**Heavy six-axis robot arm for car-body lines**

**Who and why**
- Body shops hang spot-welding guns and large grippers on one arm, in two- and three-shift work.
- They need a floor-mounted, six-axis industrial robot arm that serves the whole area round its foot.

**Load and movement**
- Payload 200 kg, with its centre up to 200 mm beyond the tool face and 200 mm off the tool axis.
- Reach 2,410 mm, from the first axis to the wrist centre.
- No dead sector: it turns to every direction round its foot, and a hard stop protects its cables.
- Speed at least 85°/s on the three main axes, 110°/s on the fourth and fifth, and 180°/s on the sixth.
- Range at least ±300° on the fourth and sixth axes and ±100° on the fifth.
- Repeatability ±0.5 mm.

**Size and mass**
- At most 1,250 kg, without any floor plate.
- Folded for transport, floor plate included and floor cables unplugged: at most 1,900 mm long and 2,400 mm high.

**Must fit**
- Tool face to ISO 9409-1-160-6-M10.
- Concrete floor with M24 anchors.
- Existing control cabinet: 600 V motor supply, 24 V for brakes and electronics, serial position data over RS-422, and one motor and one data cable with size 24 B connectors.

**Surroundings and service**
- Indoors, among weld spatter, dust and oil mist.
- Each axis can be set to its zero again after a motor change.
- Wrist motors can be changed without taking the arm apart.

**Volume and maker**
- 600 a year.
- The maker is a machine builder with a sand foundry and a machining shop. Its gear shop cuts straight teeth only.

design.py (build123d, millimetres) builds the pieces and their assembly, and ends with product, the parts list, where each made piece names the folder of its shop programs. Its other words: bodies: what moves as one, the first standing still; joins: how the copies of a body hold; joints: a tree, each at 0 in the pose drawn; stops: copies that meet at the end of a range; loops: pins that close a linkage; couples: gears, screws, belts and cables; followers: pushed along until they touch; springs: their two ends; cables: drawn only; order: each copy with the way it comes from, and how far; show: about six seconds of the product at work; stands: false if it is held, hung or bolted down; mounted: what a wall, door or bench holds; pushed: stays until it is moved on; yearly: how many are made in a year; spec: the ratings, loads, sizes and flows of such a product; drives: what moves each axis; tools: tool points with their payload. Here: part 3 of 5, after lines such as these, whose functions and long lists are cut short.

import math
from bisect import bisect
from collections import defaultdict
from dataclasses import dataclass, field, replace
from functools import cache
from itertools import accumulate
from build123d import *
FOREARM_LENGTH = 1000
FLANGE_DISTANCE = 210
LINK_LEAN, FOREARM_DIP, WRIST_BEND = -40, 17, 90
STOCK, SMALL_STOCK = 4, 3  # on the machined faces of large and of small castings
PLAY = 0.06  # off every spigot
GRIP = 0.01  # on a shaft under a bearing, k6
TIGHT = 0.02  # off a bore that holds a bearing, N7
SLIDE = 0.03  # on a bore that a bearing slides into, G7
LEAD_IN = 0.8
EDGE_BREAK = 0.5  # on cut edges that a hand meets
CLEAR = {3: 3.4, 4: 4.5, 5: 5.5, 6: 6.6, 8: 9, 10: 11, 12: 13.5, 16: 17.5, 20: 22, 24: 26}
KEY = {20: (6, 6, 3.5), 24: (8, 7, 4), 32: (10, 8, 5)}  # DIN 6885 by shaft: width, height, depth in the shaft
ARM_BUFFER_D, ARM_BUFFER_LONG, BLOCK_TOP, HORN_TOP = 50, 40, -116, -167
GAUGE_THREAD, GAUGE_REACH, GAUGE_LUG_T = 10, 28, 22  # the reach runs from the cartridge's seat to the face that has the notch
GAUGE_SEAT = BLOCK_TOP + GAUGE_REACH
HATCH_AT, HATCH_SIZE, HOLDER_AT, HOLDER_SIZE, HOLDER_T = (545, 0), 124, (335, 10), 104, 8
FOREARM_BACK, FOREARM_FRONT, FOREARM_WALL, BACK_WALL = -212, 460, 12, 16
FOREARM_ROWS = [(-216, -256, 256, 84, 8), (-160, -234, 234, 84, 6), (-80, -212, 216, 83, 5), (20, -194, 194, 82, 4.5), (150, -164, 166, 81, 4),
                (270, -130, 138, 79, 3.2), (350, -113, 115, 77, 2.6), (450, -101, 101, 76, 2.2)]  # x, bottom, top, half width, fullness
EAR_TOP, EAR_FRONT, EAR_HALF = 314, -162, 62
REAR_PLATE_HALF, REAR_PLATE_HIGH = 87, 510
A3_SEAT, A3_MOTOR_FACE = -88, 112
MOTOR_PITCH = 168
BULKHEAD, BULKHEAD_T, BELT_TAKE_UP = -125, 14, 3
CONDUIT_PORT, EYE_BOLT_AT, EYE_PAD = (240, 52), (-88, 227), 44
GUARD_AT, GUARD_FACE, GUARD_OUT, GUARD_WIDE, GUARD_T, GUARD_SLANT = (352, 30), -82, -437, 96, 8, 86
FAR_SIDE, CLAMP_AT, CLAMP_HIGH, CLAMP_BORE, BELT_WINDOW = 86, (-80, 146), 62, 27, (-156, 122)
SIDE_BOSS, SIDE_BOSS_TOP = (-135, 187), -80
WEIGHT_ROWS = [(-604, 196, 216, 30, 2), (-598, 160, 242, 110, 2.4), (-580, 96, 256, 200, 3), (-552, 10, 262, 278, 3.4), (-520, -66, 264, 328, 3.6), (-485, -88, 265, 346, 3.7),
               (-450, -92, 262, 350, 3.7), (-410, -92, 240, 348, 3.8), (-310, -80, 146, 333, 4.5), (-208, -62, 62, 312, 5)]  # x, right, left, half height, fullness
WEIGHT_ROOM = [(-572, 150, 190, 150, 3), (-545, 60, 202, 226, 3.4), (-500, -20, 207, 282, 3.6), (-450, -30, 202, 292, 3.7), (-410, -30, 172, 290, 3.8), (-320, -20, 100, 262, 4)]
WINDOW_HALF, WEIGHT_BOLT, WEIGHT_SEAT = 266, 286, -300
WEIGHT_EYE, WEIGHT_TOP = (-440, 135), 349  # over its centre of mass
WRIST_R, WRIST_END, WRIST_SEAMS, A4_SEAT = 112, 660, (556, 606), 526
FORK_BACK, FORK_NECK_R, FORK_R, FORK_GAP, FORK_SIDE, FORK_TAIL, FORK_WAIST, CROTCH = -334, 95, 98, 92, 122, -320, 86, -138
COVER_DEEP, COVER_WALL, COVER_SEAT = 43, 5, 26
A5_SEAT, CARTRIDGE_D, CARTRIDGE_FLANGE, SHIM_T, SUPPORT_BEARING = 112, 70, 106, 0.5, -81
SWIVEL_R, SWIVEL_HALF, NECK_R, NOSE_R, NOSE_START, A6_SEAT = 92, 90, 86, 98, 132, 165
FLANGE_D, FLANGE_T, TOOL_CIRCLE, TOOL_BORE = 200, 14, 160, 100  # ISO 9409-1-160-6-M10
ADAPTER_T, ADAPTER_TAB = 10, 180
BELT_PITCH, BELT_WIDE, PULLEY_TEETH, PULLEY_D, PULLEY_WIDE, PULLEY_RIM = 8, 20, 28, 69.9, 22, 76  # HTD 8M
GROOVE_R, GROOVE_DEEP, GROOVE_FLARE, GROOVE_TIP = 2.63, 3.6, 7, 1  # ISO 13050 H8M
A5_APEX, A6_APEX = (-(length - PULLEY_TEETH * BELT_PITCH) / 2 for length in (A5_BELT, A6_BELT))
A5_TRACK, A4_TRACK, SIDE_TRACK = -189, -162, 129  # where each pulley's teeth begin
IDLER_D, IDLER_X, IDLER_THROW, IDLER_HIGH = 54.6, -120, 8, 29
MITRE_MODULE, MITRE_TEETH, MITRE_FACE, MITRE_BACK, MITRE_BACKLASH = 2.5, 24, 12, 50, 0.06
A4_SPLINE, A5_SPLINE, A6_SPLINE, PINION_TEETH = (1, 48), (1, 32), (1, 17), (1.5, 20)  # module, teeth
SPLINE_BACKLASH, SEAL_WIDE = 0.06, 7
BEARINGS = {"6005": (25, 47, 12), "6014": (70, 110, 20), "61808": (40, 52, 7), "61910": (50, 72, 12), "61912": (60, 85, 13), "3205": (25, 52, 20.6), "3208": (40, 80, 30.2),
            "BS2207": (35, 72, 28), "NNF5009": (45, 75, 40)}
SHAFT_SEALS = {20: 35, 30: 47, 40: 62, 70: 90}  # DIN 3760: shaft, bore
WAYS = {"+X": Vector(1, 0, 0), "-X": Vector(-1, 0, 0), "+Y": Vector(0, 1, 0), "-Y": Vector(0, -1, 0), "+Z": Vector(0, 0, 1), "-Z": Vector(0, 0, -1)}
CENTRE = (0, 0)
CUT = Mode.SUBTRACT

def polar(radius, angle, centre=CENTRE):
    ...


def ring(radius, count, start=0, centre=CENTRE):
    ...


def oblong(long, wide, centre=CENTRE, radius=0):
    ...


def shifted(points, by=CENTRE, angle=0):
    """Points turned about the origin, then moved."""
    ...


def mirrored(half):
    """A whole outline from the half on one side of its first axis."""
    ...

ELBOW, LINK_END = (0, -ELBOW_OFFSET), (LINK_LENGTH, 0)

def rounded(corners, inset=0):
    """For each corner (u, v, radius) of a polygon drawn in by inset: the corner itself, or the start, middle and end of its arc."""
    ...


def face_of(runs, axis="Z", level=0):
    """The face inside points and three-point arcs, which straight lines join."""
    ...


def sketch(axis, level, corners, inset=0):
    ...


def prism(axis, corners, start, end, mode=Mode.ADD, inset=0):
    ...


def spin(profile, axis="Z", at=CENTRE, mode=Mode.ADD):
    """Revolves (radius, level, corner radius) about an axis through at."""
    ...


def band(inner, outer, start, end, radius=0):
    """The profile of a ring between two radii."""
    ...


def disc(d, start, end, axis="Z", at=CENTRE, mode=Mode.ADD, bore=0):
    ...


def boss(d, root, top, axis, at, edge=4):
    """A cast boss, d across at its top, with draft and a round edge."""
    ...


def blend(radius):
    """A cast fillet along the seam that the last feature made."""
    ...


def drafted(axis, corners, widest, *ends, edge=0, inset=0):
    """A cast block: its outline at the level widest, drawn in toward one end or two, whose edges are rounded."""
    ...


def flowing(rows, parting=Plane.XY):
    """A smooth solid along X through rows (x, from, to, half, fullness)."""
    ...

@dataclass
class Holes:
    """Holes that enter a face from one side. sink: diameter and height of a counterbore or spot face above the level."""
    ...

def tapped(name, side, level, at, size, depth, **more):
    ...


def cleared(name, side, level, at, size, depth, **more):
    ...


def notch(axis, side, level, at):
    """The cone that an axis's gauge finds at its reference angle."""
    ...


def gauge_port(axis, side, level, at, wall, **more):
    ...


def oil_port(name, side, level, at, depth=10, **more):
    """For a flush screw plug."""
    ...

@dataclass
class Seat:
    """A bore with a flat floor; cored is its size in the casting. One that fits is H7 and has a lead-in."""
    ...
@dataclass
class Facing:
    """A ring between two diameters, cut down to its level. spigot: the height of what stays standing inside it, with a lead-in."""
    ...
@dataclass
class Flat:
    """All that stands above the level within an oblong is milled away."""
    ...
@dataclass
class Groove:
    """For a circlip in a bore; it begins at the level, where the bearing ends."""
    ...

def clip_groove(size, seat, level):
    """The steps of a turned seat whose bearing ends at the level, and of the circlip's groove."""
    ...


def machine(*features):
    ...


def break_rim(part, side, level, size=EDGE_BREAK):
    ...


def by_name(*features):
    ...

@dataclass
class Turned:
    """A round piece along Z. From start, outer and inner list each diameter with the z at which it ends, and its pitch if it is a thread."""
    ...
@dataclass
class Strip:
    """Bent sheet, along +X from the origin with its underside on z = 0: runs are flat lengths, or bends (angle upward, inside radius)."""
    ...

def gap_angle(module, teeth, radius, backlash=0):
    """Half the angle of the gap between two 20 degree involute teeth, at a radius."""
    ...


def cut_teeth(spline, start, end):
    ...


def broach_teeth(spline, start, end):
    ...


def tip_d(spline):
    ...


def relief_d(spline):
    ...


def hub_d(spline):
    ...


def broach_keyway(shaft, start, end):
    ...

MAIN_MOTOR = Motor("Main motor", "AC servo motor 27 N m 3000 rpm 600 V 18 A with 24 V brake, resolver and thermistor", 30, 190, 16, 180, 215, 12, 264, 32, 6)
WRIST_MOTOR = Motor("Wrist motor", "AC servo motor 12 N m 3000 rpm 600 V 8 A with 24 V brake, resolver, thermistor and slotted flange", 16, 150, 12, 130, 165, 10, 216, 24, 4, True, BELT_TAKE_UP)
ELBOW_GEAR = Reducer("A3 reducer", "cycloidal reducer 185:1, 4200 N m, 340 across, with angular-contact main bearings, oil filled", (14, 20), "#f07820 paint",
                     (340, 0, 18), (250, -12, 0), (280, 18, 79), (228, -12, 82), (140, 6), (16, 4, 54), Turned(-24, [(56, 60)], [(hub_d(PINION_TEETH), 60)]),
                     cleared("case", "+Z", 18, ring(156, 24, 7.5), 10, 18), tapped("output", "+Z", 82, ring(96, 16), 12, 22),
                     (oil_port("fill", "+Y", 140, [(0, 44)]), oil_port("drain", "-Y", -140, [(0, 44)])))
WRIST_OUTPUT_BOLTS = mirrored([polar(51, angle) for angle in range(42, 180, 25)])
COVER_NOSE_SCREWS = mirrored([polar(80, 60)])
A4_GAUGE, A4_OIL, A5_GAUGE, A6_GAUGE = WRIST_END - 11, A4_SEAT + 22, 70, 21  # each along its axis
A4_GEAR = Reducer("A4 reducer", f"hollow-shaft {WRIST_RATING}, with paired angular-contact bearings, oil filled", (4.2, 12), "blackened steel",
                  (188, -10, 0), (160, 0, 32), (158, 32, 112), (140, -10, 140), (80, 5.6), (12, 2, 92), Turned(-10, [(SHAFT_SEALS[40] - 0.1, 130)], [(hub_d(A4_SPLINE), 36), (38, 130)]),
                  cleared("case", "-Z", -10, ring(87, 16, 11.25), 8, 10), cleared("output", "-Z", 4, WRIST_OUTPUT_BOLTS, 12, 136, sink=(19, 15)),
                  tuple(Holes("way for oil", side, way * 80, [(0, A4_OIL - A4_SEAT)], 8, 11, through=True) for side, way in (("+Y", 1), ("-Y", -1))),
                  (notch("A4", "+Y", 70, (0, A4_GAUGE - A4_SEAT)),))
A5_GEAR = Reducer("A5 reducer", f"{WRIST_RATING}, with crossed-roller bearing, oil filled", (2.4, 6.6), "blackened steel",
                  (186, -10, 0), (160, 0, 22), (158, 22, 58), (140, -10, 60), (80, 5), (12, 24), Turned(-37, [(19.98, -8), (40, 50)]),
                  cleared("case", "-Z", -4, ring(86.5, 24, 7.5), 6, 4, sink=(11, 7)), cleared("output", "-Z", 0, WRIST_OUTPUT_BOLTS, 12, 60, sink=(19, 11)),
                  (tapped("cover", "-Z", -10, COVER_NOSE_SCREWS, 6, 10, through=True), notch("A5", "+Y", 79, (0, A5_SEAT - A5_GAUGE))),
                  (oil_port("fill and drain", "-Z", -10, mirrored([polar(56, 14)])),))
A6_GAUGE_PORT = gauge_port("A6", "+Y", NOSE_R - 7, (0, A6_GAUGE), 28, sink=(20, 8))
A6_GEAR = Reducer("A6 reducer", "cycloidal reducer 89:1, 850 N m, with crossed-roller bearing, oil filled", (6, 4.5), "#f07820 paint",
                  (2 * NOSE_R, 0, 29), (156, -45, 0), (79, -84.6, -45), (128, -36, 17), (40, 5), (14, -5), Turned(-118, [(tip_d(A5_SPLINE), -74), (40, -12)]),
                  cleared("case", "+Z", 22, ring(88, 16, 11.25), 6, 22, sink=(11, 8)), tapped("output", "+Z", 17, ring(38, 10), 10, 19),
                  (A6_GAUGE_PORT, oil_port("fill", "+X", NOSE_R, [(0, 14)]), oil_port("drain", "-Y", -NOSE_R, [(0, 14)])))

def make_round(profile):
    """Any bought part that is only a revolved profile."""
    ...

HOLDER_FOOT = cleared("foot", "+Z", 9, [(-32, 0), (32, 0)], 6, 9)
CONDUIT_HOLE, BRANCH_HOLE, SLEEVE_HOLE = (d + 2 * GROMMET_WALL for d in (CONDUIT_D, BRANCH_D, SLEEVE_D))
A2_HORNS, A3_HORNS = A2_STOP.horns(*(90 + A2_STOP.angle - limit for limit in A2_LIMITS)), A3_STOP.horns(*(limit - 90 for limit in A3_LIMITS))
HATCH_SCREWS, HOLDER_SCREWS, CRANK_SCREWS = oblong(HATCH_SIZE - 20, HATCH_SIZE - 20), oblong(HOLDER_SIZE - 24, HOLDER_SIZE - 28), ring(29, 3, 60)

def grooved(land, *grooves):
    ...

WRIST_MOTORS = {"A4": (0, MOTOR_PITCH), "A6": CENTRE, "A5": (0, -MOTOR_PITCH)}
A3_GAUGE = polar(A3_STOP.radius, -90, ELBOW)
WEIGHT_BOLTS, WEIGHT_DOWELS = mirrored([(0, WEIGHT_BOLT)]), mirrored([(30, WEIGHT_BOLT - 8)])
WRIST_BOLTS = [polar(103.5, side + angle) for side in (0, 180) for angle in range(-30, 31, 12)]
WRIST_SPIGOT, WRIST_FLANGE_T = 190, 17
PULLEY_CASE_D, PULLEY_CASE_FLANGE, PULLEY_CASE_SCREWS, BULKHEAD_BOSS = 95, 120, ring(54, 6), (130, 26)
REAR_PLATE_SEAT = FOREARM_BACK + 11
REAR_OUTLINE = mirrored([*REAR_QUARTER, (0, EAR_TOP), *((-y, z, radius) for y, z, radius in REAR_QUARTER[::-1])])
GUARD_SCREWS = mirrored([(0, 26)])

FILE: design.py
FOREARM_CUTS = by_name(
    Flat("rear plate", "-X", FOREARM_BACK, [CENTRE], (176, 2 * EAR_TOP + 10)),
    Seat("A6 motor seat", "-X", FOREARM_BACK, [CENTRE], WRIST_MOTOR.spigot, REAR_PLATE_SEAT - FOREARM_BACK, WRIST_MOTOR.spigot - 2 * STOCK),
    Seat("pulley way", "-X", FOREARM_BACK, [CENTRE], PULLEY_CASE_FLANGE + 5, BACK_WALL + 1, WRIST_MOTOR.spigot - 2 * STOCK, False),
    # The A4 and A5 motors slide in to take their belts, and are levered out to tension them.
    Seat("belt motor seats", "-X", FOREARM_BACK, mirrored([WRIST_MOTORS["A4"]]), WRIST_MOTOR.spigot + 2 * BELT_TAKE_UP + 1, 6, WRIST_MOTOR.spigot - 2 * STOCK, False),
    Facing("bulkhead face", "-X", BULKHEAD, [CENTRE], 80, PULLEY_CASE_FLANGE + 1),
    Seat("bulkhead seat", "-X", BULKHEAD, [CENTRE], PULLEY_CASE_D, BULKHEAD_BOSS[1] + 1, PULLEY_CASE_D - 2 * STOCK),
    tapped("pulley case screws", "-X", BULKHEAD, PULLEY_CASE_SCREWS, 6, 15),
    tapped("wrist motor screws", "-X", FOREARM_BACK, [p for at in WRIST_MOTORS.values() for p in WRIST_MOTOR.bolts(at)], 10, 21),
    tapped("weight bolts", "-X", FOREARM_BACK, WEIGHT_BOLTS, 20, 60, through=True),
    Holes("weight dowels", "-X", FOREARM_BACK, WEIGHT_DOWELS, 10, 16, "ream"),
    Facing("spigot end", "+X", FOREARM_FRONT + 6, [CENTRE], 110, WRIST_SPIGOT + 14),
    Facing("wrist face", "+X", FOREARM_FRONT, [CENTRE], WRIST_SPIGOT - PLAY, 2 * WRIST_R + 6, spigot=6),
    cleared("wrist screws", "+X", FOREARM_FRONT, WRIST_BOLTS, 8, WRIST_FLANGE_T),
    *(Flat(f"flange back {side}", "-X", FOREARM_FRONT - WRIST_FLANGE_T, [(way * 97, 0)], (35, 170)) for side, way in (("+Y", 1), ("-Y", -1))),
    Facing("reducer face", "-Y", A3_SEAT, [ELBOW], 230, ELBOW_GEAR.flange[0] + 8),
    Seat("reducer seat", "-Y", A3_SEAT, [ELBOW], ELBOW_GEAR.pilot[0], 14, ELBOW_GEAR.pilot[0] - 2 * STOCK),
    tapped("reducer screws", "-Y", A3_SEAT, shifted(ELBOW_GEAR.case_holes.at, ELBOW), 10, 24),
    gauge_port("A3", "+Y", GAUGE_SEAT, A3_GAUGE, GAUGE_LUG_T),
    tapped("side boss", "-Y", SIDE_BOSS_TOP, [SIDE_BOSS], 8, 12),
    Facing("guard land", "-Y", GUARD_FACE, [GUARD_AT], 0, 110),
    tapped("guard screws", "-Y", GUARD_FACE, shifted(GUARD_SCREWS, GUARD_AT, FOREARM_DIP), 10, 20),
    Facing("A3 motor face", "+Y", A3_MOTOR_FACE, [ELBOW], 160, 280),
    Seat("A3 motor seat", "+Y", A3_MOTOR_FACE, [ELBOW], MAIN_MOTOR.spigot, 6, MAIN_MOTOR.spigot - 2 * STOCK),
    tapped("A3 motor screws", "+Y", A3_MOTOR_FACE, MAIN_MOTOR.bolts(ELBOW), 12, 23),
    Flat("eye bolt seat", "+Z", EYE_BOLT_AT[1], [(EYE_BOLT_AT[0], 0)], (EYE_PAD + 2, EYE_PAD + 6), SMALL_STOCK),
    tapped("eye bolt", "+Z", EYE_BOLT_AT[1], [(EYE_BOLT_AT[0], 0)], 16, 31),  # it lifts the forearm alone
    tapped("clamp screws", "+Y", FAR_SIDE, shifted(HOLDER_FOOT.at, CLAMP_AT), 6, 28, through=True),
)


def a3_horn(inner, outer):
    """One crescent is both horns."""
    (first, _), (last, _) = A3_HORNS
    middle, half = (first + last) / 2 + 180, (first - last) / 2 + 180
    return shifted(mirrored([(*polar(outer, half), 5), (*polar(inner, half), 3), (inner / math.cos(math.radians(half)), 0, 0.9 * inner)]), ELBOW, middle)


@cache
def forearm_skin():
    back, near = FOREARM_BACK - STOCK, A3_SEAT - STOCK
    with BuildPart() as skin:
        add(flowing(FOREARM_ROWS, Plane.XZ))
        for way in (1, -1):
            ear = [(back - 6, way * 190), (back - 6, way * EAR_TOP), (EAR_FRONT, way * EAR_TOP, 18), (EAR_FRONT + 8, way * 236, 50), (-70, way * 190)]
            add(drafted("Y", ear, 0, -EAR_HALF, EAR_HALF, edge=10))
            blend(4)
        add(drafted("Y", oblong(34, REAR_PLATE_HIGH, (back + 11, 0), 8), 0, -REAR_PLATE_HALF, REAR_PLATE_HALF, edge=4))
        split(bisect_by=Plane.YZ.offset(back + 0.5))
        spin([(0, FOREARM_FRONT - 19), (WRIST_R, FOREARM_FRONT - 19, 3), (WRIST_R, FOREARM_FRONT + STOCK), (WRIST_SPIGOT / 2 + STOCK, FOREARM_FRONT + STOCK),
              (WRIST_SPIGOT / 2 + STOCK, FOREARM_FRONT + 6 + STOCK), (0, FOREARM_FRONT + 6 + STOCK)], "X")
        spin([(0, near), (172, near), (174.5, 0), (173, 58, 30), (136, 90, 20), (134, A3_MOTOR_FACE + STOCK), (0, A3_MOTOR_FACE + STOCK)], "Y", ELBOW)
        blend(8)
        prism("Y", a3_horn(179, 232), HORN_TOP, -60)
        prism("Y", a3_horn(160, 228), near + 2, -60, inset=-3)
        prism("Y", shifted([(-24, 50), (-18, 13, 3), (18, 13, 3), (24, 50)], A3_GAUGE), near + 2, -58)
        prism("Y", shifted([(-22, 28, 3), (-13, -20, 12), (13, -20, 12), (22, 28, 3)], A3_GAUGE), GAUGE_SEAT - GAUGE_LUG_T, GAUGE_SEAT)
        boss(26, -50, SIDE_BOSS_TOP, "Y", SIDE_BOSS, 2)
        add(drafted("Y", [(256, 110), (276, 186, 18), (318, 186, 18), (336, 90)], 0, -22, 22, edge=8))  # a pad for the user's fittings
        blend(14)
        add(drafted("Y", shifted(oblong(EYE_PAD, 40, (0, SMALL_STOCK - 20), 5), EYE_BOLT_AT), 0, -23, 23, edge=3))
        add(drafted("Y", shifted(oblong(44, 82, radius=14), GUARD_AT, FOREARM_DIP), -30, GUARD_FACE - STOCK, edge=2))
        boss(72, -60, GUARD_FACE, "Y", CONDUIT_PORT, 2)
        add(drafted("Y", oblong(90, 54, CLAMP_AT, 12), 30, FAR_SIDE, edge=2))
        for at in (CONDUIT_PORT, *mirrored([BELT_WINDOW])):
            boss(66, 50, FAR_SIDE, "Y", at, 2)
    return skin.part


@cache
def forearm_core():
    rows = [(x, bottom + FOREARM_WALL, top - FOREARM_WALL, half - FOREARM_WALL, full) for x, bottom, top, half, full in FOREARM_ROWS]
    with BuildPart() as core:
        add(flowing(rows, Plane.XZ))
        split(bisect_by=Plane.YZ.offset(FOREARM_BACK + BACK_WALL))
        disc(342, -100, -56, "Y", ELBOW, CUT)
        spin([(0, -55), (158, -55, 16), (158, 46, 16), (118, 78, 16), (0, 78)], "Y", ELBOW)
        prism("Y", a3_horn(150, 236), -100, -55.5, CUT)
        prism("Y", oblong(BULKHEAD_T, 100, (BULKHEAD + BULKHEAD_T / 2, 0), 5), -100, 100, CUT)
        disc(38, EYE_BOLT_AT[1] - 46, EYE_BOLT_AT[1], at=(EYE_BOLT_AT[0], 0), mode=CUT)
        for at in FOREARM_CUTS["guard screws"].at:
            disc(36, -100, -46, "Y", at, CUT)
        for at in FOREARM_CUTS["wrist motor screws"].at:  # bosses for the four that lie in the wall's corners
            if abs(at[1]) > MOTOR_PITCH:
                disc(20, FOREARM_BACK, FOREARM_BACK + 2 * BACK_WALL, "X", at, CUT)
        for at in WRIST_MOTORS.values():
            disc(WRIST_MOTOR.spigot - 2 * STOCK, FOREARM_BACK - 40, FOREARM_BACK + BACK_WALL + 2, "X", at)
        disc(FOREARM_CUTS["pulley way"].d + 1, FOREARM_BACK + BACK_WALL + 4, BULKHEAD - STOCK + 1, "X")
        disc(120, 420, FOREARM_FRONT + 70, "X")
        disc(ELBOW_GEAR.pilot[0] - 2 * STOCK, -130, -53, "Y", ELBOW)
        disc(MAIN_MOTOR.spigot - 2 * STOCK, 53, 150, "Y", ELBOW)
        disc(CONDUIT_HOLE, -110, 110, "Y", CONDUIT_PORT)
        for at in mirrored([BELT_WINDOW]):  # to guide each belt on, see it and measure its tension
            disc(CONDUIT_HOLE, 50, 110, "Y", at)
        disc(BULKHEAD_BOSS[0], BULKHEAD - STOCK, BULKHEAD + BULKHEAD_BOSS[1], "X", mode=CUT)
        disc(FOREARM_CUTS["bulkhead seat"].cored, BULKHEAD - STOCK - 2, BULKHEAD + BULKHEAD_BOSS[1] + 2, "X")
    return core.part


def rear_edge_break():
    """What the chamfer mill takes off round the rear plate and its ears."""
    with BuildPart() as chip:
        prism("X", REAR_OUTLINE, FOREARM_BACK - EDGE_BREAK, FOREARM_BACK + 2 * EDGE_BREAK, inset=-2)
        loft([sketch("X", FOREARM_BACK + deep, REAR_OUTLINE, EDGE_BREAK - deep) for deep in (-EDGE_BREAK, 2 * EDGE_BREAK)], mode=CUT)
    return chip.part


def make_forearm():
    with BuildPart() as forearm:
        add(forearm_skin())
        add(forearm_core(), mode=CUT)
        machine(*FOREARM_CUTS.values())
        break_rim(forearm, "+Y", A3_MOTOR_FACE)
        break_rim(forearm, "+X", FOREARM_FRONT)
        add(rear_edge_break(), mode=CUT)
    return forearm.part


WEIGHT = by_name(
    Flat("horn faces", "+X", FOREARM_BACK, WEIGHT_BOLTS, (140, 70)),
    Holes("dowels", "+X", FOREARM_BACK, WEIGHT_DOWELS, 10.1, 16, "ream"),
    cleared("bolts", "-X", WEIGHT_SEAT, WEIGHT_BOLTS, 20, FOREARM_BACK - WEIGHT_SEAT),
    tapped("lifting thread", "+Z", WEIGHT_TOP, [WEIGHT_EYE], 12, 24),
)
WINDOW = [(-180, -130), (-180, 310), (-414, 310), (-414, 166, 24), (-640, 208), (-640, -130)]


@cache
def weight_casting():
    """A loop round the motors, with a groove in each horn that leads to its bolt."""
    with BuildPart() as window:
        prism("Z", WINDOW, -WINDOW_HALF, WINDOW_HALF)
        fillet(window.edges().filter_by(Axis.Z, reverse=True), 16)
    with BuildPart() as casting:
        add(flowing(WEIGHT_ROWS))
        add(window.part, mode=CUT)
        fillet([e for e in casting.edges(Select.NEW) if e.center().X < FOREARM_BACK], 10)
        add(flowing(WEIGHT_ROOM), mode=CUT)
        prism("X", oblong(44, 2 * WEIGHT_BOLT + 44, radius=21), -640, WEIGHT_SEAT, CUT)
    return casting.part


def make_counterweight():
    with BuildPart() as weight:
        add(weight_casting())
        machine(*WEIGHT.values())
    return weight.part


GUARD_BEND = 12
GUARD_LEG = (GUARD_FACE - GUARD_OUT - (2 * GUARD_BEND + GUARD_T) * (1 - math.cos(math.radians(GUARD_SLANT)))) / math.sin(math.radians(GUARD_SLANT))
GUARD = Strip(GUARD_T, GUARD_WIDE, [48, (GUARD_SLANT, GUARD_BEND), GUARD_LEG, (-GUARD_SLANT, GUARD_BEND), 346])
GUARD_TIP = list(GUARD.stations())[-1][0]
GUARD_HOLDER = (GUARD_TIP[0] - HOLDER_SIZE / 2, 0)
GUARD_HOLES = by_name(cleared("screws", "+Z", GUARD_T, shifted(GUARD_SCREWS, (24, 0)), 10, GUARD_T),
                      tapped("holder", "+Z", GUARD_TIP[1] + GUARD_T, shifted(HOLDER_SCREWS, GUARD_HOLDER), 6, GUARD_T, through=True))


def make_hose_bracket():
    with BuildPart() as bracket:
        extrude(GUARD.edge_view(), GUARD.wide, WAYS["+Y"])
        GUARD.break_edges(bracket)
        machine(*GUARD_HOLES.values())
    return bracket.part


# ---------------------------------------------------------------- Wrist drive; z is the forearm's x


def splined_shaft(spline, start, end, d, bore=0):
    """A shaft that is plain from start to end, with 14 of relief and 30 of spline beyond each."""
    steps = [(tip_d(spline), start - 14), (relief_d(spline), start), (d, end), (relief_d(spline), end + 14), (tip_d(spline), end + 44)]
    return Turned(start - 44, steps, [(bore, end + 44)] if bore else [])


MOTOR_SHOULDER = FOREARM_BACK + WRIST_MOTOR.shoulder
# The A4 and A5 pulleys run in bearings of their own, which take the belts' pull; the tubes float between their hubs and carry only torque.
A4_HUB_END, A5_HUB_END, GEAR_HUB_END, END_PLAY = -24, -69, MITRE_BACK + 40, 0.5
(A4_JOURNAL, A4_RING, A4_RING_WIDE), (A5_JOURNAL, A5_RING, A5_RING_WIDE), (TAIL_JOURNAL, TAIL_RING, TAIL_RING_WIDE) = (BEARINGS[number] for number in ("61912", "61808", "61910"))
CASE_START, CASE_END, A5_BEARING, TAIL_BEARING = BULKHEAD - 8, -72, A5_HUB_END - A5_RING_WIDE, A5_TRACK - 3 - TAIL_RING_WIDE
PULLEY_SPACER = Turned(CASE_START + A4_RING_WIDE, [(66, CASE_END - A4_RING_WIDE)], [(A4_JOURNAL + 0.2, CASE_END - A4_RING_WIDE)], edge=0.3)
PULLEY_CASE = Turned(CASE_START, [(PULLEY_CASE_FLANGE, BULKHEAD), (PULLEY_CASE_D - SLIDE, CASE_END)], [(A4_RING - TIGHT, PULLEY_SPACER.start), (79, PULLEY_SPACER.end), (A4_RING - TIGHT, CASE_END)])
PULLEY_CASE_HOLES = cleared("screws", "-Z", CASE_START, PULLEY_CASE_SCREWS, 6, BULKHEAD - CASE_START)
A4_PULLEY = Turned(A4_TRACK, [(PULLEY_D, A4_TRACK + PULLEY_WIDE), (PULLEY_RIM, A4_TRACK + 25), (66, CASE_START), *clip_groove(A4_JOURNAL, A4_JOURNAL + GRIP, CASE_END), (A4_JOURNAL + GRIP, CASE_END + 6),
                              (A4_JOURNAL - 2, A4_HUB_END)], [(A5_RING + 1.5, A5_BEARING - 1), (A5_RING - TIGHT, A5_HUB_END), (hub_d(A4_SPLINE), A4_HUB_END)])
A5_PULLEY = Turned(A5_TRACK, [(PULLEY_D, A5_TRACK + PULLEY_WIDE), (PULLEY_RIM, A5_TRACK + 25), (51, A5_BEARING - 3), (43.5, A5_BEARING), (A5_JOURNAL + GRIP, A5_HUB_END)],
                   [(TAIL_JOURNAL, A5_TRACK + 19), (43, -112), (hub_d(A5_SPLINE), A5_HUB_END)])
# The A5 pulley's rear journal is pressed in once the teeth are cut. Its bearing floats in a plate that the A6 motor's spigot shuts in.
PULLEY_JOURNAL = Turned(TAIL_BEARING, [(TAIL_JOURNAL + GRIP, A5_TRACK - 3), (56, A5_TRACK - 2), (PULLEY_RIM, A5_TRACK), (TAIL_JOURNAL + PLAY, A5_TRACK + 18)], [(43, A5_TRACK + 18)])
BEARING_PLATE = Turned(FOREARM_BACK + 3.6, [(WRIST_MOTOR.spigot - PLAY, REAR_PLATE_SEAT), (92, A5_TRACK - 3)], [(66, TAIL_BEARING - END_PLAY), (TAIL_RING + SLIDE, A5_TRACK - 3)])
A4_TUBE = splined_shaft(A4_SPLINE, A4_HUB_END + END_PLAY, A4_SEAT + A4_GEAR.shaft.start - END_PLAY, 50, 38)
A5_TUBE = splined_shaft(A5_SPLINE, A5_HUB_END + END_PLAY, FOREARM_LENGTH + A5_APEX - GEAR_HUB_END - END_PLAY, 34, 24)
A6_D, BUSH_D, BUSH_LONG, BUSH_SEAT = 20, 25, 20, 34  # a bush in each end of the A5 tube centres the A6 shaft, and keeps it from whirling
A5_TUBE = replace(A5_TUBE, inner=[(BUSH_D, A5_TUBE.start + BUSH_SEAT), (A5_TUBE.inner[0][0], A5_TUBE.end - BUSH_SEAT), (BUSH_D, A5_TUBE.end)])
A6_SHAFT = splined_shaft(A6_SPLINE, -101, 782, A6_D)
SHAFT_BUSH = band((A6_D + PLAY) / 2, BUSH_D / 2 + TIGHT, 0, BUSH_LONG, 0.4)
COUPLING = Turned(MOTOR_SHOULDER, [(40, -115)], [(WRIST_MOTOR.shaft, -154), (32, -146), (hub_d(A6_SPLINE), -115)])
A4_MOTOR_PULLEY = Turned(MOTOR_SHOULDER, [(38, A4_TRACK - 3), (PULLEY_RIM, A4_TRACK), (PULLEY_D, A4_TRACK + PULLEY_WIDE)], [(WRIST_MOTOR.shaft, A4_TRACK + PULLEY_WIDE)])
A5_MOTOR_PULLEY = Turned(MOTOR_SHOULDER, [(38, A5_TRACK - 3), (PULLEY_RIM, A5_TRACK), (PULLEY_D, A5_TRACK + PULLEY_WIDE), (38, -148)], [(WRIST_MOTOR.shaft, -148)])
SET_SCREWS = tapped("set screws", "-X", -20, [(0, -180), (0, -130)], 6, 14, through=True)


def pulley_outline():
    """Four arcs to a groove, the first groove on +X: a round tip, a round bottom in two halves, and a round tip again."""
    floor, flare = PULLEY_D / 2 - GROOVE_DEEP, math.radians(GROOVE_FLARE)
    bottom = GROOVE_R * math.tan(math.pi / 4 - flare / 2) + 0.02
    mouth = bottom + GROOVE_DEEP * math.tan(flare)
    groove = mirrored([(math.sqrt(PULLEY_D**2 / 4 - mouth**2), -mouth, GROOVE_TIP), (floor, -bottom, GROOVE_R)])
    return rounded([p for k in range(PULLEY_TEETH) for p in shifted(groove, angle=360 * k / PULLEY_TEETH)])


def cut_pulley_teeth(start):
    blank = Face(Wire.make_circle(PULLEY_RIM / 2 - 1, Plane.XY.offset(start)))
    extrude(blank - face_of(pulley_outline(), "Z", start), PULLEY_WIDE, WAYS["+Z"], mode=CUT)


def drive_shaft(shape, spline):
    with BuildPart() as shaft:
        spin(shape.profile())
        for _, start, end, _ in (shape.spans()[0], shape.spans()[-1]):
            cut_teeth(spline, start, end)
    return shaft.part


def make_a4_tube():
    return drive_shaft(A4_TUBE, A4_SPLINE)


def make_a5_tube():
    return drive_shaft(A5_TUBE, A5_SPLINE)


def make_a6_shaft():
    return drive_shaft(A6_SHAFT, A6_SPLINE)


def tube_pulley(shape, spline):
    with BuildPart() as pulley:
        spin(shape.profile())
        cut_pulley_teeth(shape.start)
        broach_teeth(spline, shape.inner[-2][1], shape.end)
    return pulley.part


def make_a4_pulley():
    return tube_pulley(A4_PULLEY, A4_SPLINE)


def make_a5_pulley():
    return tube_pulley(A5_PULLEY, A5_SPLINE)


def make_pulley_case():
    with BuildPart() as case:
        spin(PULLEY_CASE.profile())
        machine(PULLEY_CASE_HOLES)
    return case.part


def make_pulley_spacer():
    with BuildPart() as spacer:
        spin(PULLEY_SPACER.profile())
    return spacer.part


def make_pulley_journal():
    with BuildPart() as journal:
        spin(PULLEY_JOURNAL.profile())
    return journal.part


def make_bearing_plate():
    with BuildPart() as plate:
        spin(BEARING_PLATE.profile())
    return plate.part


def make_a6_coupling():
    with BuildPart() as coupling:
        spin(COUPLING.profile())
        broach_keyway(WRIST_MOTOR.shaft, COUPLING.start, COUPLING.inner[0][1])
        broach_teeth(A6_SPLINE, COUPLING.inner[1][1], COUPLING.end)
        machine(SET_SCREWS)
    return coupling.part


def keyed_pulley(shape, track):
    with BuildPart() as pulley:
        spin(shape.profile())
        cut_pulley_teeth(track)
        broach_keyway(shape.inner[0][0], shape.start, shape.end)
    return pulley.part


def make_a4_motor_pulley():
    return keyed_pulley(A4_MOTOR_PULLEY, A4_TRACK)


def make_a5_motor_pulley():
    return keyed_pulley(A5_MOTOR_PULLEY, A5_TRACK)


# Mitre gears, and what sits on a cross shaft: z runs from the apex of the pitch cones out through the gear's back.
# They dip in gear oil ISO VG 150: 0.8 litre in the fork, 0.2 in the swivel body. Their teeth are straight and not spiral
MITRE_CONE = MITRE_MODULE * MITRE_TEETH / math.sqrt(2)
MITRE_TOE = 1 - MITRE_FACE / MITRE_CONE
MITRE_ROOT = -1.2 * MITRE_MODULE
CARTRIDGE_END, CARTRIDGE_BORE = A5_SEAT + 8, BEARINGS["6005"][1] - TIGHT


def on_cone(height, across=0, scale=1):
    """A point of the tooth gap on +X: its height above the pitch cone and its distance from the gap's middle at the heel, scaled toward the apex."""
    return Vector((MITRE_CONE + height) / math.sqrt(2), across, (MITRE_CONE - height) / math.sqrt(2)) * scale


def mitre_flank(height):
    """(height, across) on the flank of the equivalent spur gear."""
    along, across = polar(MITRE_CONE + height, gap_angle(MITRE_MODULE, MITRE_TEETH * math.sqrt(2), MITRE_CONE + height, MITRE_BACKLASH))
    return along - MITRE_CONE, across


MITRE_RIM = [(p.X, p.Z) for p in (on_cone(MITRE_MODULE, scale=MITRE_TOE), on_cone(MITRE_MODULE), on_cone(-2.5 * MITRE_MODULE))]
MITRE_FRONT, MITRE_HEEL = MITRE_RIM[0][1], MITRE_RIM[-1][1]


class MitreBlank(Turned):
    """A turned piece whose first step is the cone of a mitre gear."""

    def side(self, inside=False):
        points = super().side(inside)
        return points if inside else [*MITRE_RIM, *points[4:]]


def mitre_blank(hub, bores=()):
    return MitreBlank(MITRE_FRONT, [(2 * MITRE_RIM[1][0], MITRE_HEEL), *hub], list(bores))


GEAR_SEAL, CROSS_SEAL = 34, MITRE_BACK - 1 - SEAL_WIDE
HOLLOW_GEAR = mitre_blank([(48, MITRE_BACK), (40 + GRIP, GEAR_HUB_END)], [(SHAFT_SEALS[A6_D], GEAR_SEAL + SEAL_WIDE), (hub_d(A5_SPLINE), GEAR_HUB_END)])
END_GEAR = mitre_blank([(32, MITRE_BACK), (25 + GRIP, MITRE_BACK + 20)], [(hub_d(A6_SPLINE), MITRE_BACK + 20)])
CROSS_SHAFT = mitre_blank([(30, MITRE_BACK), (25 + GRIP, CARTRIDGE_END - 1), (19.96, SIDE_TRACK + PULLEY_WIDE - 2)])
CROSS_SHAFT_END = tapped("shaft end", "+Z", CROSS_SHAFT.end, [CENTRE], 8, 18)
KEY_AT, KEY_FLOOR = (0, 134), 10 - KEY[20][2]
KEY_SEAT = oblong(KEY[20][0], 20, KEY_AT, KEY[20][0] / 2)
SIDE_PULLEY = Turned(CARTRIDGE_END, [(31, SIDE_TRACK - 3), (PULLEY_RIM, SIDE_TRACK), (PULLEY_D, SIDE_TRACK + PULLEY_WIDE)], [(20, SIDE_TRACK + PULLEY_WIDE)])
SPACER = Turned(MITRE_BACK + 12, [(30, CARTRIDGE_END - 12)], [(25.2, CARTRIDGE_END - 12)], edge=0.3)
CARTRIDGE_RING = (CARTRIDGE_D - 5, A5_SEAT - 12, 4)
CARTRIDGE = Turned(CROSS_SEAL - 1, [*grooved(CARTRIDGE_D - SLIDE, CARTRIDGE_RING), (CARTRIDGE_D - SLIDE, A5_SEAT + SHIM_T), (CARTRIDGE_FLANGE, CARTRIDGE_END)],
                   [(CARTRIDGE_BORE, SPACER.start), (41, SPACER.end), (CARTRIDGE_BORE, CARTRIDGE_END)])
CARTRIDGE_HOLES = cleared("screws", "+Z", CARTRIDGE_END, ring(45, 4, 45), 6, 8)
PULLEY_DISC_T = 3


def mitre_gear(blank):
    flank = [mitre_flank(h) for h in (-MITRE_MODULE, 0.1 * MITRE_MODULE, 1.2 * MITRE_MODULE)]
    gap = [flank[::-1], [(MITRE_ROOT, flank[0][1])], [(MITRE_ROOT, -flank[0][1])], [(h, -t) for h, t in flank]]
    with BuildPart() as cutter:
        loft([Plane(on_cone(0, scale=s), (1, 0, -1), (1, 0, 1)) * face_of([[(h * s, t * s) for h, t in run] for run in gap]) for s in (0.55, 1.05)])
    with BuildPart() as gear:
        spin(blank.profile())
        with PolarLocations(0, MITRE_TEETH):
            add(cutter.part, mode=CUT)
    return gear.part


def make_hollow_mitre_gear():
    with BuildPart() as gear:
        add(mitre_gear(HOLLOW_GEAR))
        broach_teeth(A5_SPLINE, HOLLOW_GEAR.inner[-2][1], HOLLOW_GEAR.end)
    return gear.part

def make_end_mitre_gear():
    with BuildPart() as gear:
        add(mitre_gear(END_GEAR))
        broach_teeth(A6_SPLINE, END_GEAR.start, END_GEAR.end)
    return gear.part


def make_cross_shaft():
    with BuildPart() as shaft:
        add(mitre_gear(CROSS_SHAFT))
        prism("X", KEY_SEAT, KEY_FLOOR, 11, CUT)
        machine(CROSS_SHAFT_END)
    return shaft.part


def make_side_pulley():
    return keyed_pulley(SIDE_PULLEY, SIDE_TRACK)


def make_pulley_disc():
    with BuildPart() as plate:
        disc(PULLEY_RIM, 0, PULLEY_DISC_T, bore=CLEAR[8])
    return plate.part


def make_shim():
    with BuildPart() as shim:  # also cut from 0.3 to 0.7 thick, and picked to give its gears 0.12 of backlash
        disc(CARTRIDGE_FLANGE, 0, SHIM_T, bore=CARTRIDGE_D + 0.5)
        machine(cleared("screws", "+Z", SHIM_T, CARTRIDGE_HOLES.at, 6, SHIM_T))
    return shim.part


def make_bearing_spacer():
    with BuildPart() as spacer:
        spin(SPACER.profile())
    return spacer.part


def make_bearing_cartridge():
    with BuildPart() as cartridge:
        spin(CARTRIDGE.profile())
        machine(CARTRIDGE_HOLES)
    return cartridge.part


# ---------------------------------------------------------------- Wrist

WRIST_BORES = Turned(FOREARM_FRONT, [(2 * WRIST_R, WRIST_END)], [(WRIST_SPIGOT, A4_SEAT), (A4_GEAR.pilot[0], WRIST_END)], edge=LEAD_IN)
WRIST_OUTSIDE = [(WRIST_R, FOREARM_FRONT - SMALL_STOCK), (WRIST_R - 2, WRIST_SEAMS[0]), (WRIST_R - 3, WRIST_SEAMS[0]), (WRIST_R - 4, WRIST_SEAMS[1]), (WRIST_R - 5, WRIST_SEAMS[1]),
                 (WRIST_R - 5.5, WRIST_END - 28, 16), (WRIST_R - 12, WRIST_END - 20, 6), (WRIST_R - 13, WRIST_END + SMALL_STOCK)]
WRIST_HOUSING = by_name(
    tapped("forearm screws", "-Z", FOREARM_FRONT, WRIST_BOLTS, 8, 20),
    tapped("reducer screws", "-Z", A4_SEAT, A4_GEAR.case_holes.at, 8, 23),
    gauge_port("A4", "+Y", A4_GEAR.output[0] / 2 + GAUGE_REACH, (0, A4_GAUGE), 19, sink=(20, 10)),
    *(oil_port(side, side, way * (WRIST_R - 3), [(0, A4_OIL)], 30, through=True, sink=(14, 2)) for side, way in (("+Y", 1), ("-Y", -1))),
)


def wrist_housing_core():
    wide, narrow = (d / 2 - SMALL_STOCK for d, _ in WRIST_BORES.inner)
    return make_round([(0, FOREARM_FRONT - 40), (wide, FOREARM_FRONT - 40), (wide, A4_SEAT - SMALL_STOCK, 3), (narrow, A4_SEAT - SMALL_STOCK), (narrow, A4_SEAT + 34),
                       (wide + 4, A4_SEAT + 36, 8), (wide - 1, WRIST_END - 23, 8), (narrow, WRIST_END - 21), (narrow, WRIST_END + 40), (0, WRIST_END + 40)])


def wrist_housing_skin():
    return make_round([(0, WRIST_OUTSIDE[0][1]), *WRIST_OUTSIDE, (0, WRIST_OUTSIDE[-1][1])])


def make_wrist_housing():
    with BuildPart() as housing:
        add(wrist_housing_skin())
        add(wrist_housing_core(), mode=CUT)
        spin([(WRIST_R + 5, WRIST_END), (WRIST_R + 5, FOREARM_FRONT), *WRIST_BORES.side(True)], mode=Mode.INTERSECT)
        machine(*WRIST_HOUSING.values())
    return housing.part


FORK_OUTLINE = mirrored([(FORK_R, FORK_R, FORK_R - 0.5), (-30, FORK_R, 300), (-130, FORK_WAIST, 300), (FORK_TAIL, FORK_WAIST, 36)])
COVER_SCREWS = mirrored([(-290, 68), (-222, 71), (-154, 71), (-86, 75)])
IDLER_AT = (IDLER_X, (PULLEY_D - IDLER_D) / 2)
CROTCH_TIP, CROTCH_SLOPE, PAD_ALONG = CROTCH + 14, 31.6, 150
FORK_RIMS = {"+Y": FORK_SIDE, "-Y": -FORK_SIDE, "-X": FORK_BACK}
FORK_CUTS = by_name(
    Facing("rear face", "-X", FORK_BACK, [CENTRE], 60, 2 * FORK_NECK_R + 6),
    Seat("rear bearing", "-X", FORK_BACK, [CENTRE], BEARINGS["3208"][1] - TIGHT, A5_APEX - MITRE_BACK - FORK_BACK, 70),
    Seat("hub relief", "-X", A6_APEX + MITRE_BACK - 2, [CENTRE], 42, 26, fits=False),
    Seat("end bearing", "-X", A6_APEX + MITRE_BACK - 2, [CENTRE], BEARINGS["3205"][1] + SLIDE, BEARINGS["3205"][2] + 2, 42, lead_in=False),  # its lead-in is cast
    *(oil_port(side, side, way * (FORK_WAIST + 1), [((A5_APEX + A6_APEX) / 2, 30)], 30, through=True) for side, way in (("+Z", 1), ("-Z", -1))),
    tapped("A4 screws", "-X", FORK_BACK, WRIST_OUTPUT_BOLTS, 12, 26),
    *(feature for side, way, seats in (("+Y", 1, [(A5_APEX, 0)]), ("-Y", -1, [(A6_APEX, 0), CENTRE])) for feature in (
        Flat(f"side {side}", side, way * FORK_SIDE, [((FORK_TAIL + FORK_R) / 2, 0)], (FORK_R - FORK_TAIL + 10, 2 * FORK_R + 10), SMALL_STOCK),
        Seat(f"cartridge recess {side}", side, way * FORK_SIDE, seats, CARTRIDGE_FLANGE + 2, FORK_SIDE - A5_SEAT, CARTRIDGE_D - 2 * SMALL_STOCK, False),
        Seat(f"cartridge seat {side}", side, way * A5_SEAT, seats, CARTRIDGE_D, 24, CARTRIDGE_D - 2 * SMALL_STOCK),
        tapped(f"cartridge screws {side}", side, way * A5_SEAT, [p for at in seats for p in shifted(CARTRIDGE_HOLES.at, at)], 6, 14),
        tapped(f"idler screw {side}", side, way * FORK_SIDE, shifted([(0, IDLER_THROW)], IDLER_AT), 8, 14),
        tapped(f"cover screws {side}", side, way * FORK_SIDE, COVER_SCREWS + COVER_NOSE_SCREWS * (way < 0), 6, 12))),
    Seat("reducer recess", "+Y", FORK_SIDE, [CENTRE], A5_GEAR.flange[0] + 1, FORK_SIDE - A5_SEAT, A5_GEAR.pilot[0] - 2 * SMALL_STOCK, False),
    Seat("reducer seat", "+Y", A5_SEAT, [CENTRE], A5_GEAR.pilot[0], 22, A5_GEAR.pilot[0] - 2 * SMALL_STOCK),
    tapped("reducer screws", "+Y", A5_SEAT, A5_GEAR.case_holes.at, 6, A5_SEAT - FORK_GAP, through=True),
    *(tapped(f"buffer {way}", "+X", polar(CROTCH_TIP, CROTCH_SLOPE)[0], [(0, -way * PAD_ALONG)], 8, 14, tilt=way * CROTCH_SLOPE) for way in (1, -1)),
)


@cache
def fork_skin():
    side = FORK_SIDE + SMALL_STOCK
    with BuildPart() as skin:
        add(drafted("Y", FORK_OUTLINE, 0, -side, side, inset=-2))
        spin([(0, FORK_BACK - SMALL_STOCK), (FORK_NECK_R, FORK_BACK - SMALL_STOCK), (FORK_NECK_R, FORK_BACK + 26, 20), (70, FORK_BACK + 90), (0, FORK_BACK + 90)], "X")
        blend(6)
    return skin.part


@cache
def fork_core():
    """The gap between the arms, and the gear room in the root."""
    back, front = A5_APEX - MITRE_BACK + 6, A6_APEX + MITRE_BACK - 2
    with BuildPart() as core:
        prism("Y", mirrored([(130, 130), (CROTCH_TIP - 130 * math.tan(math.radians(CROTCH_SLOPE)), 130), (CROTCH_TIP, 0, 86)]), -FORK_GAP, FORK_GAP)
        prism("Y", oblong(front - back, 116, ((front + back) / 2, 0), 20), -90, 90)
        spin([(0, front), (28, front), (22, front + 6), (0, front + 6)], "X")
        disc(FORK_CUTS["rear bearing"].cored, FORK_BACK - 40, back + 5, "X")
        for at, way in (((A5_APEX, 0), 1), ((A6_APEX, 0), -1), (CENTRE, -1)):
            disc(CARTRIDGE_D - 2 * SMALL_STOCK, way * 80, way * 155, "Y", at)
        disc(FORK_CUTS["reducer seat"].cored, 80, 155, "Y")
    return core.part


def make_wrist_fork():
    with BuildPart() as fork:
        add(fork_skin())
        add(fork_core(), mode=CUT)
        machine(*FORK_CUTS.values())
        for side, level in FORK_RIMS.items():
            break_rim(fork, side, level)
    return fork.part


COVER = by_name(
    Flat("rim", "-Z", 0, FORK_CUTS["side +Y"].at, FORK_CUTS["side +Y"].size, SMALL_STOCK),
    cleared("screws", "+Z", COVER_SEAT, COVER_SCREWS + COVER_NOSE_SCREWS, 6, COVER_SEAT, sink=(12, COVER_DEEP - COVER_SEAT + 1)),
)


def cover_skin():
    with BuildPart() as skin:
        add(drafted("Z", FORK_OUTLINE, -SMALL_STOCK, COVER_DEEP, edge=29, inset=1.5))
        for at in COVER["screws"].at:
            spin([(0, COVER_SEAT + 2), (4.5, COVER_SEAT + 2), (5.2, COVER_DEEP + 1), (0, COVER_DEEP + 1)], at=at, mode=CUT)
    return skin.part


@cache
def cover_core():
    with BuildPart() as room:
        add(drafted("Z", FORK_OUTLINE, -25, COVER_DEEP - COVER_WALL, edge=24, inset=1 + COVER_WALL))
        for x, y in COVER["screws"].at:
            outward = math.degrees(math.atan2(y, max(x, 0)))
            add(drafted("Z", shifted(oblong(44, 18, (13, 0), 8.5), (x, y), outward), COVER_DEEP, -26), mode=CUT)
    return room.part


def make_side_cover():
    with BuildPart() as cover:
        add(cover_skin())
        add(cover_core(), mode=CUT)
        machine(*COVER.values())
        break_rim(cover, "-Z", 0)
    return cover.part


A5_FACE, A5_POCKET, A5_GAUGE_SEAT = A5_SEAT - A5_GEAR.face, A5_GEAR.body[0] + 4, A5_GEAR.body[0] / 2 + GAUGE_REACH
SUPPORT_SHOULDER = SUPPORT_BEARING + BEARINGS["6014"][2]
SWIVEL_CUTS = by_name(
    Facing("nose face", "+X", A6_SEAT, [CENTRE], 140, 2 * NOSE_R + 6),
    Seat("reducer seat", "+X", A6_SEAT, [CENTRE], A6_GEAR.pilot[0], 47, 70),
    Seat("gear bearing", "+X", A6_SEAT - 47, [CENTRE], BEARINGS["3208"][1] - TIGHT, A6_SEAT - 47 - MITRE_BACK, 70),
    tapped("A6 screws", "+X", A6_SEAT, A6_GEAR.case_holes.at, 6, 15),
    Seat("A5 pocket", "+Y", SWIVEL_HALF, [CENTRE], A5_POCKET, SWIVEL_HALF - A5_FACE, 0, False),
    Seat("A5 spigot", "+Y", A5_FACE, [CENTRE], A5_GEAR.spigot[0], 6),
    tapped("A5 screws", "+Y", A5_FACE, WRIST_OUTPUT_BOLTS, 12, 23),
    Seat("support bearing", "-Y", -SWIVEL_HALF, [CENTRE], BEARINGS["6014"][1] - TIGHT, SWIVEL_HALF + SUPPORT_SHOULDER, 96),
    Seat("seal", "-Y", SUPPORT_SHOULDER, [CENTRE], SHAFT_SEALS[CARTRIDGE_D], SEAL_WIDE + 2, 76),
    Groove("circlip", "-Y", SUPPORT_BEARING, BEARINGS["6014"][1]),
    gauge_port("A5", "-X", -A5_GAUGE_SEAT, (A5_GAUGE, 0), 27, sink=(26, SMALL_STOCK + 1)),
    *(feature for side, way in (("+Z", 1), ("-Z", -1)) for feature in (
        oil_port(side, side, way * SWIVEL_R, [(0, -20)]), Holes(f"way for oil {side}", side, way * SWIVEL_R, [(0, -20)], 8, 56, through=True))),
)


def swivel_skin():
    with BuildPart() as skin:
        spin(band(0, SWIVEL_R, -SWIVEL_HALF, SWIVEL_HALF, 6), "Y")
        spin([(0, 0), (NECK_R - 8, 0), (NECK_R, NOSE_START - 16, 8), (NOSE_R, NOSE_START - 2, 8), (NOSE_R, A6_SEAT + SMALL_STOCK), (0, A6_SEAT + SMALL_STOCK)], "X")
        blend(6)
        boss(22, 10 - SWIVEL_R, -A5_GAUGE_SEAT - SMALL_STOCK, "X", (A5_GAUGE, 0), 2)
    return skin.part


def swivel_cores():
    pocket = A6_GEAR.pilot[0] / 2 - SMALL_STOCK
    with BuildPart() as gears:
        spin([(0, 0), (35, 0), (35, A6_SEAT - 44), (pocket, A6_SEAT - 44, 3), (pocket, A6_SEAT + 40), (0, A6_SEAT + 40)], "X")
        spin([(0, 37), (38, 37, 8), (38, SUPPORT_SHOULDER - SMALL_STOCK), (48, SUPPORT_SHOULDER - SMALL_STOCK, 3), (48, -130), (0, -130)], "Y")
    with BuildPart() as reducer:
        spin(band(0, A5_POCKET / 2 - SMALL_STOCK, A5_FACE + SMALL_STOCK, 130, 3), "Y")
    return [gears.part, reducer.part]


def make_swivel_body():
    with BuildPart() as swivel:
        add(swivel_skin())
        add(swivel_cores(), mode=CUT)
        machine(*SWIVEL_CUTS.values())
    return swivel.part


# The tool flange and the adapter plate: z is the swivel body's x, and -y points back along the forearm.
A6_FACE = A6_SEAT + A6_GEAR.face
TOOL_SCREWS, TOOL_DOWEL = ring(TOOL_CIRCLE / 2, 6), [polar(TOOL_CIRCLE / 2, 90)]
FLANGE = Turned(A6_FACE, [(2 * (A6_GAUGE_PORT.level - GAUGE_REACH), FLANGE_DISTANCE - FLANGE_T), (FLANGE_D, FLANGE_DISTANCE)], [(A6_GEAR.spigot[0], FLANGE_DISTANCE - 8), (TOOL_BORE, FLANGE_DISTANCE)], edge=1)
FLANGE_HOLES = by_name(
    cleared("screws", "+Z", A6_FACE + 9, A6_GEAR.output_holes.at, 10, 9, sink=(18, 12)),
    tapped("tool screws", "+Z", FLANGE_DISTANCE, TOOL_SCREWS, 10, FLANGE_T, through=True),
    Holes("tool dowel", "+Z", FLANGE_DISTANCE, TOOL_DOWEL, 10, FLANGE_T, "ream", True),
    notch("A6", "+Y", FLANGE.outer[0][0] / 2, (0, A6_SEAT + A6_GAUGE)),
)
ADAPTER = [[polar(FLANGE_D / 2, a) for a in (-55, 90, 235)], *rounded([(-57, -82), (-30, -ADAPTER_TAB, 14), (30, -ADAPTER_TAB, 14), (57, -82)])[1:3]]
ADAPTER_HOLES = by_name(
    cleared("screws", "+Z", ADAPTER_T, TOOL_SCREWS, 10, ADAPTER_T),
    Holes("centre", "+Z", ADAPTER_T, [CENTRE], TOOL_BORE, ADAPTER_T, through=True),
    cleared("hose clamp", "+Z", ADAPTER_T, [(0, 24 - ADAPTER_TAB), (0, 60 - ADAPTER_TAB)], 10, ADAPTER_T),
    Holes("dowel", "+Z", ADAPTER_T, TOOL_DOWEL, 10.1, ADAPTER_T, "ream", True),
)


def make_tool_flange():
    with BuildPart() as flange:
        spin(FLANGE.profile())
        machine(*FLANGE_HOLES.values())
    return flange.part


def make_adapter_plate():
    with BuildPart() as plate:
        extrude(face_of(ADAPTER), ADAPTER_T, WAYS["+Z"])
        machine(*ADAPTER_HOLES.values())
    return plate.part


# ---------------------------------------------------------------- Parts list

ORANGE, BLACK, GREY = "#f07820 paint", "#1e1e20 paint", "#3c3f45 paint"
LIGHT_ALLOY, GEAR_STEEL, SHAFT_STEEL, PLAIN_STEEL, PLATE, SHEET = "aluminium A356", "case-hardening steel 16MnCr5", "alloy steel 42CrMo4", "steel C45", "mild steel S235", "steel DC01"
STRONG_PLATE = "structural steel S355"
MADE = {
    "Floor plate": (PLATE, "#6f8296 paint"),
    "Base frame": ("ductile iron", ORANGE), "Trailing stop": (STRONG_PLATE, "blackened steel"), "Drum cover": (SHEET, BLACK),
    "Connector box": (LIGHT_ALLOY, BLACK), "Box lid": (SHEET, BLACK), "Resolver board": ("FR4", "green plastic"),
    "Column": (LIGHT_ALLOY, ORANGE), "Connector plate": (PLATE, BLACK), "Input pinion": (GEAR_STEEL, "steel"), "A3 pinion": (GEAR_STEEL, "steel"),
    "Gauge cartridge": (SHAFT_STEEL, "blackened steel"), "Link arm": (LIGHT_ALLOY, ORANGE), "Hatch": (SHEET, GREY), "Holder plate": (PLATE, "zinc steel"),
    "Rear eye": ("ductile iron", BLACK), "Barrel": (STRONG_PLATE, BLACK), "Cylinder head": ("ductile iron", BLACK), "Piston": ("ductile iron", "steel"),
    "Piston rod": (SHAFT_STEEL, "chrome"), "Rod eye": (STRONG_PLATE, "blackened steel"), "Anchor pin": (SHAFT_STEEL, "blackened steel"), "Crank pin": (SHAFT_STEEL, ORANGE),
    "Crank spacer": (PLAIN_STEEL, "blackened steel"), "Vessel guard": (STRONG_PLATE, BLACK), "Forearm": (LIGHT_ALLOY, ORANGE), "Counterweight": ("cast iron", GREY), "Hose bracket": (PLATE, "#4c525a paint"),
    "A4 tube": (PLAIN_STEEL, "steel"), "A5 tube": (PLAIN_STEEL, "steel"), "A6 shaft": (PLAIN_STEEL, "steel"), "A6 coupling": (PLAIN_STEEL, "steel"),
    "A4 pulley": (PLAIN_STEEL, "steel"), "A5 pulley": (PLAIN_STEEL, "steel"), "A4 motor pulley": (PLAIN_STEEL, "steel"), "A5 motor pulley": (PLAIN_STEEL, "steel"),
    "Hollow mitre gear": (GEAR_STEEL, "steel"), "End mitre gear": (GEAR_STEEL, "steel"), "Cross shaft": (GEAR_STEEL, "steel"), "Side pulley": (PLAIN_STEEL, "steel"),
    "Pulley disc": (PLATE, "zinc steel"), "Bearing spacer": (PLAIN_STEEL, "steel"), "Bearing cartridge": (PLAIN_STEEL, "steel"),
    "Wrist housing": (LIGHT_ALLOY, ORANGE), "Wrist fork": (LIGHT_ALLOY, ORANGE), "Side cover": (LIGHT_ALLOY, ORANGE), "Swivel body": (LIGHT_ALLOY, ORANGE),
    "Tool flange": (SHAFT_STEEL, "blackened steel"), "Adapter plate": (PLATE, "blackened steel"),
    "Pulley case": (PLAIN_STEEL, "steel"), "Pulley spacer": (PLAIN_STEEL, "steel"), "Pulley journal": (PLAIN_STEEL, "steel"), "Bearing plate": (PLAIN_STEEL, "steel"), "Shim": (SHEET, "steel"),
    "Gauge pin": (SHAFT_STEEL, "steel"), "Gauge spring": ("spring steel", "steel"),
}
PIECES = {name: {"folder": name.lower().replace(" ", "_"), "material": material, "finish": finish} for name, (material, finish) in MADE.items()}
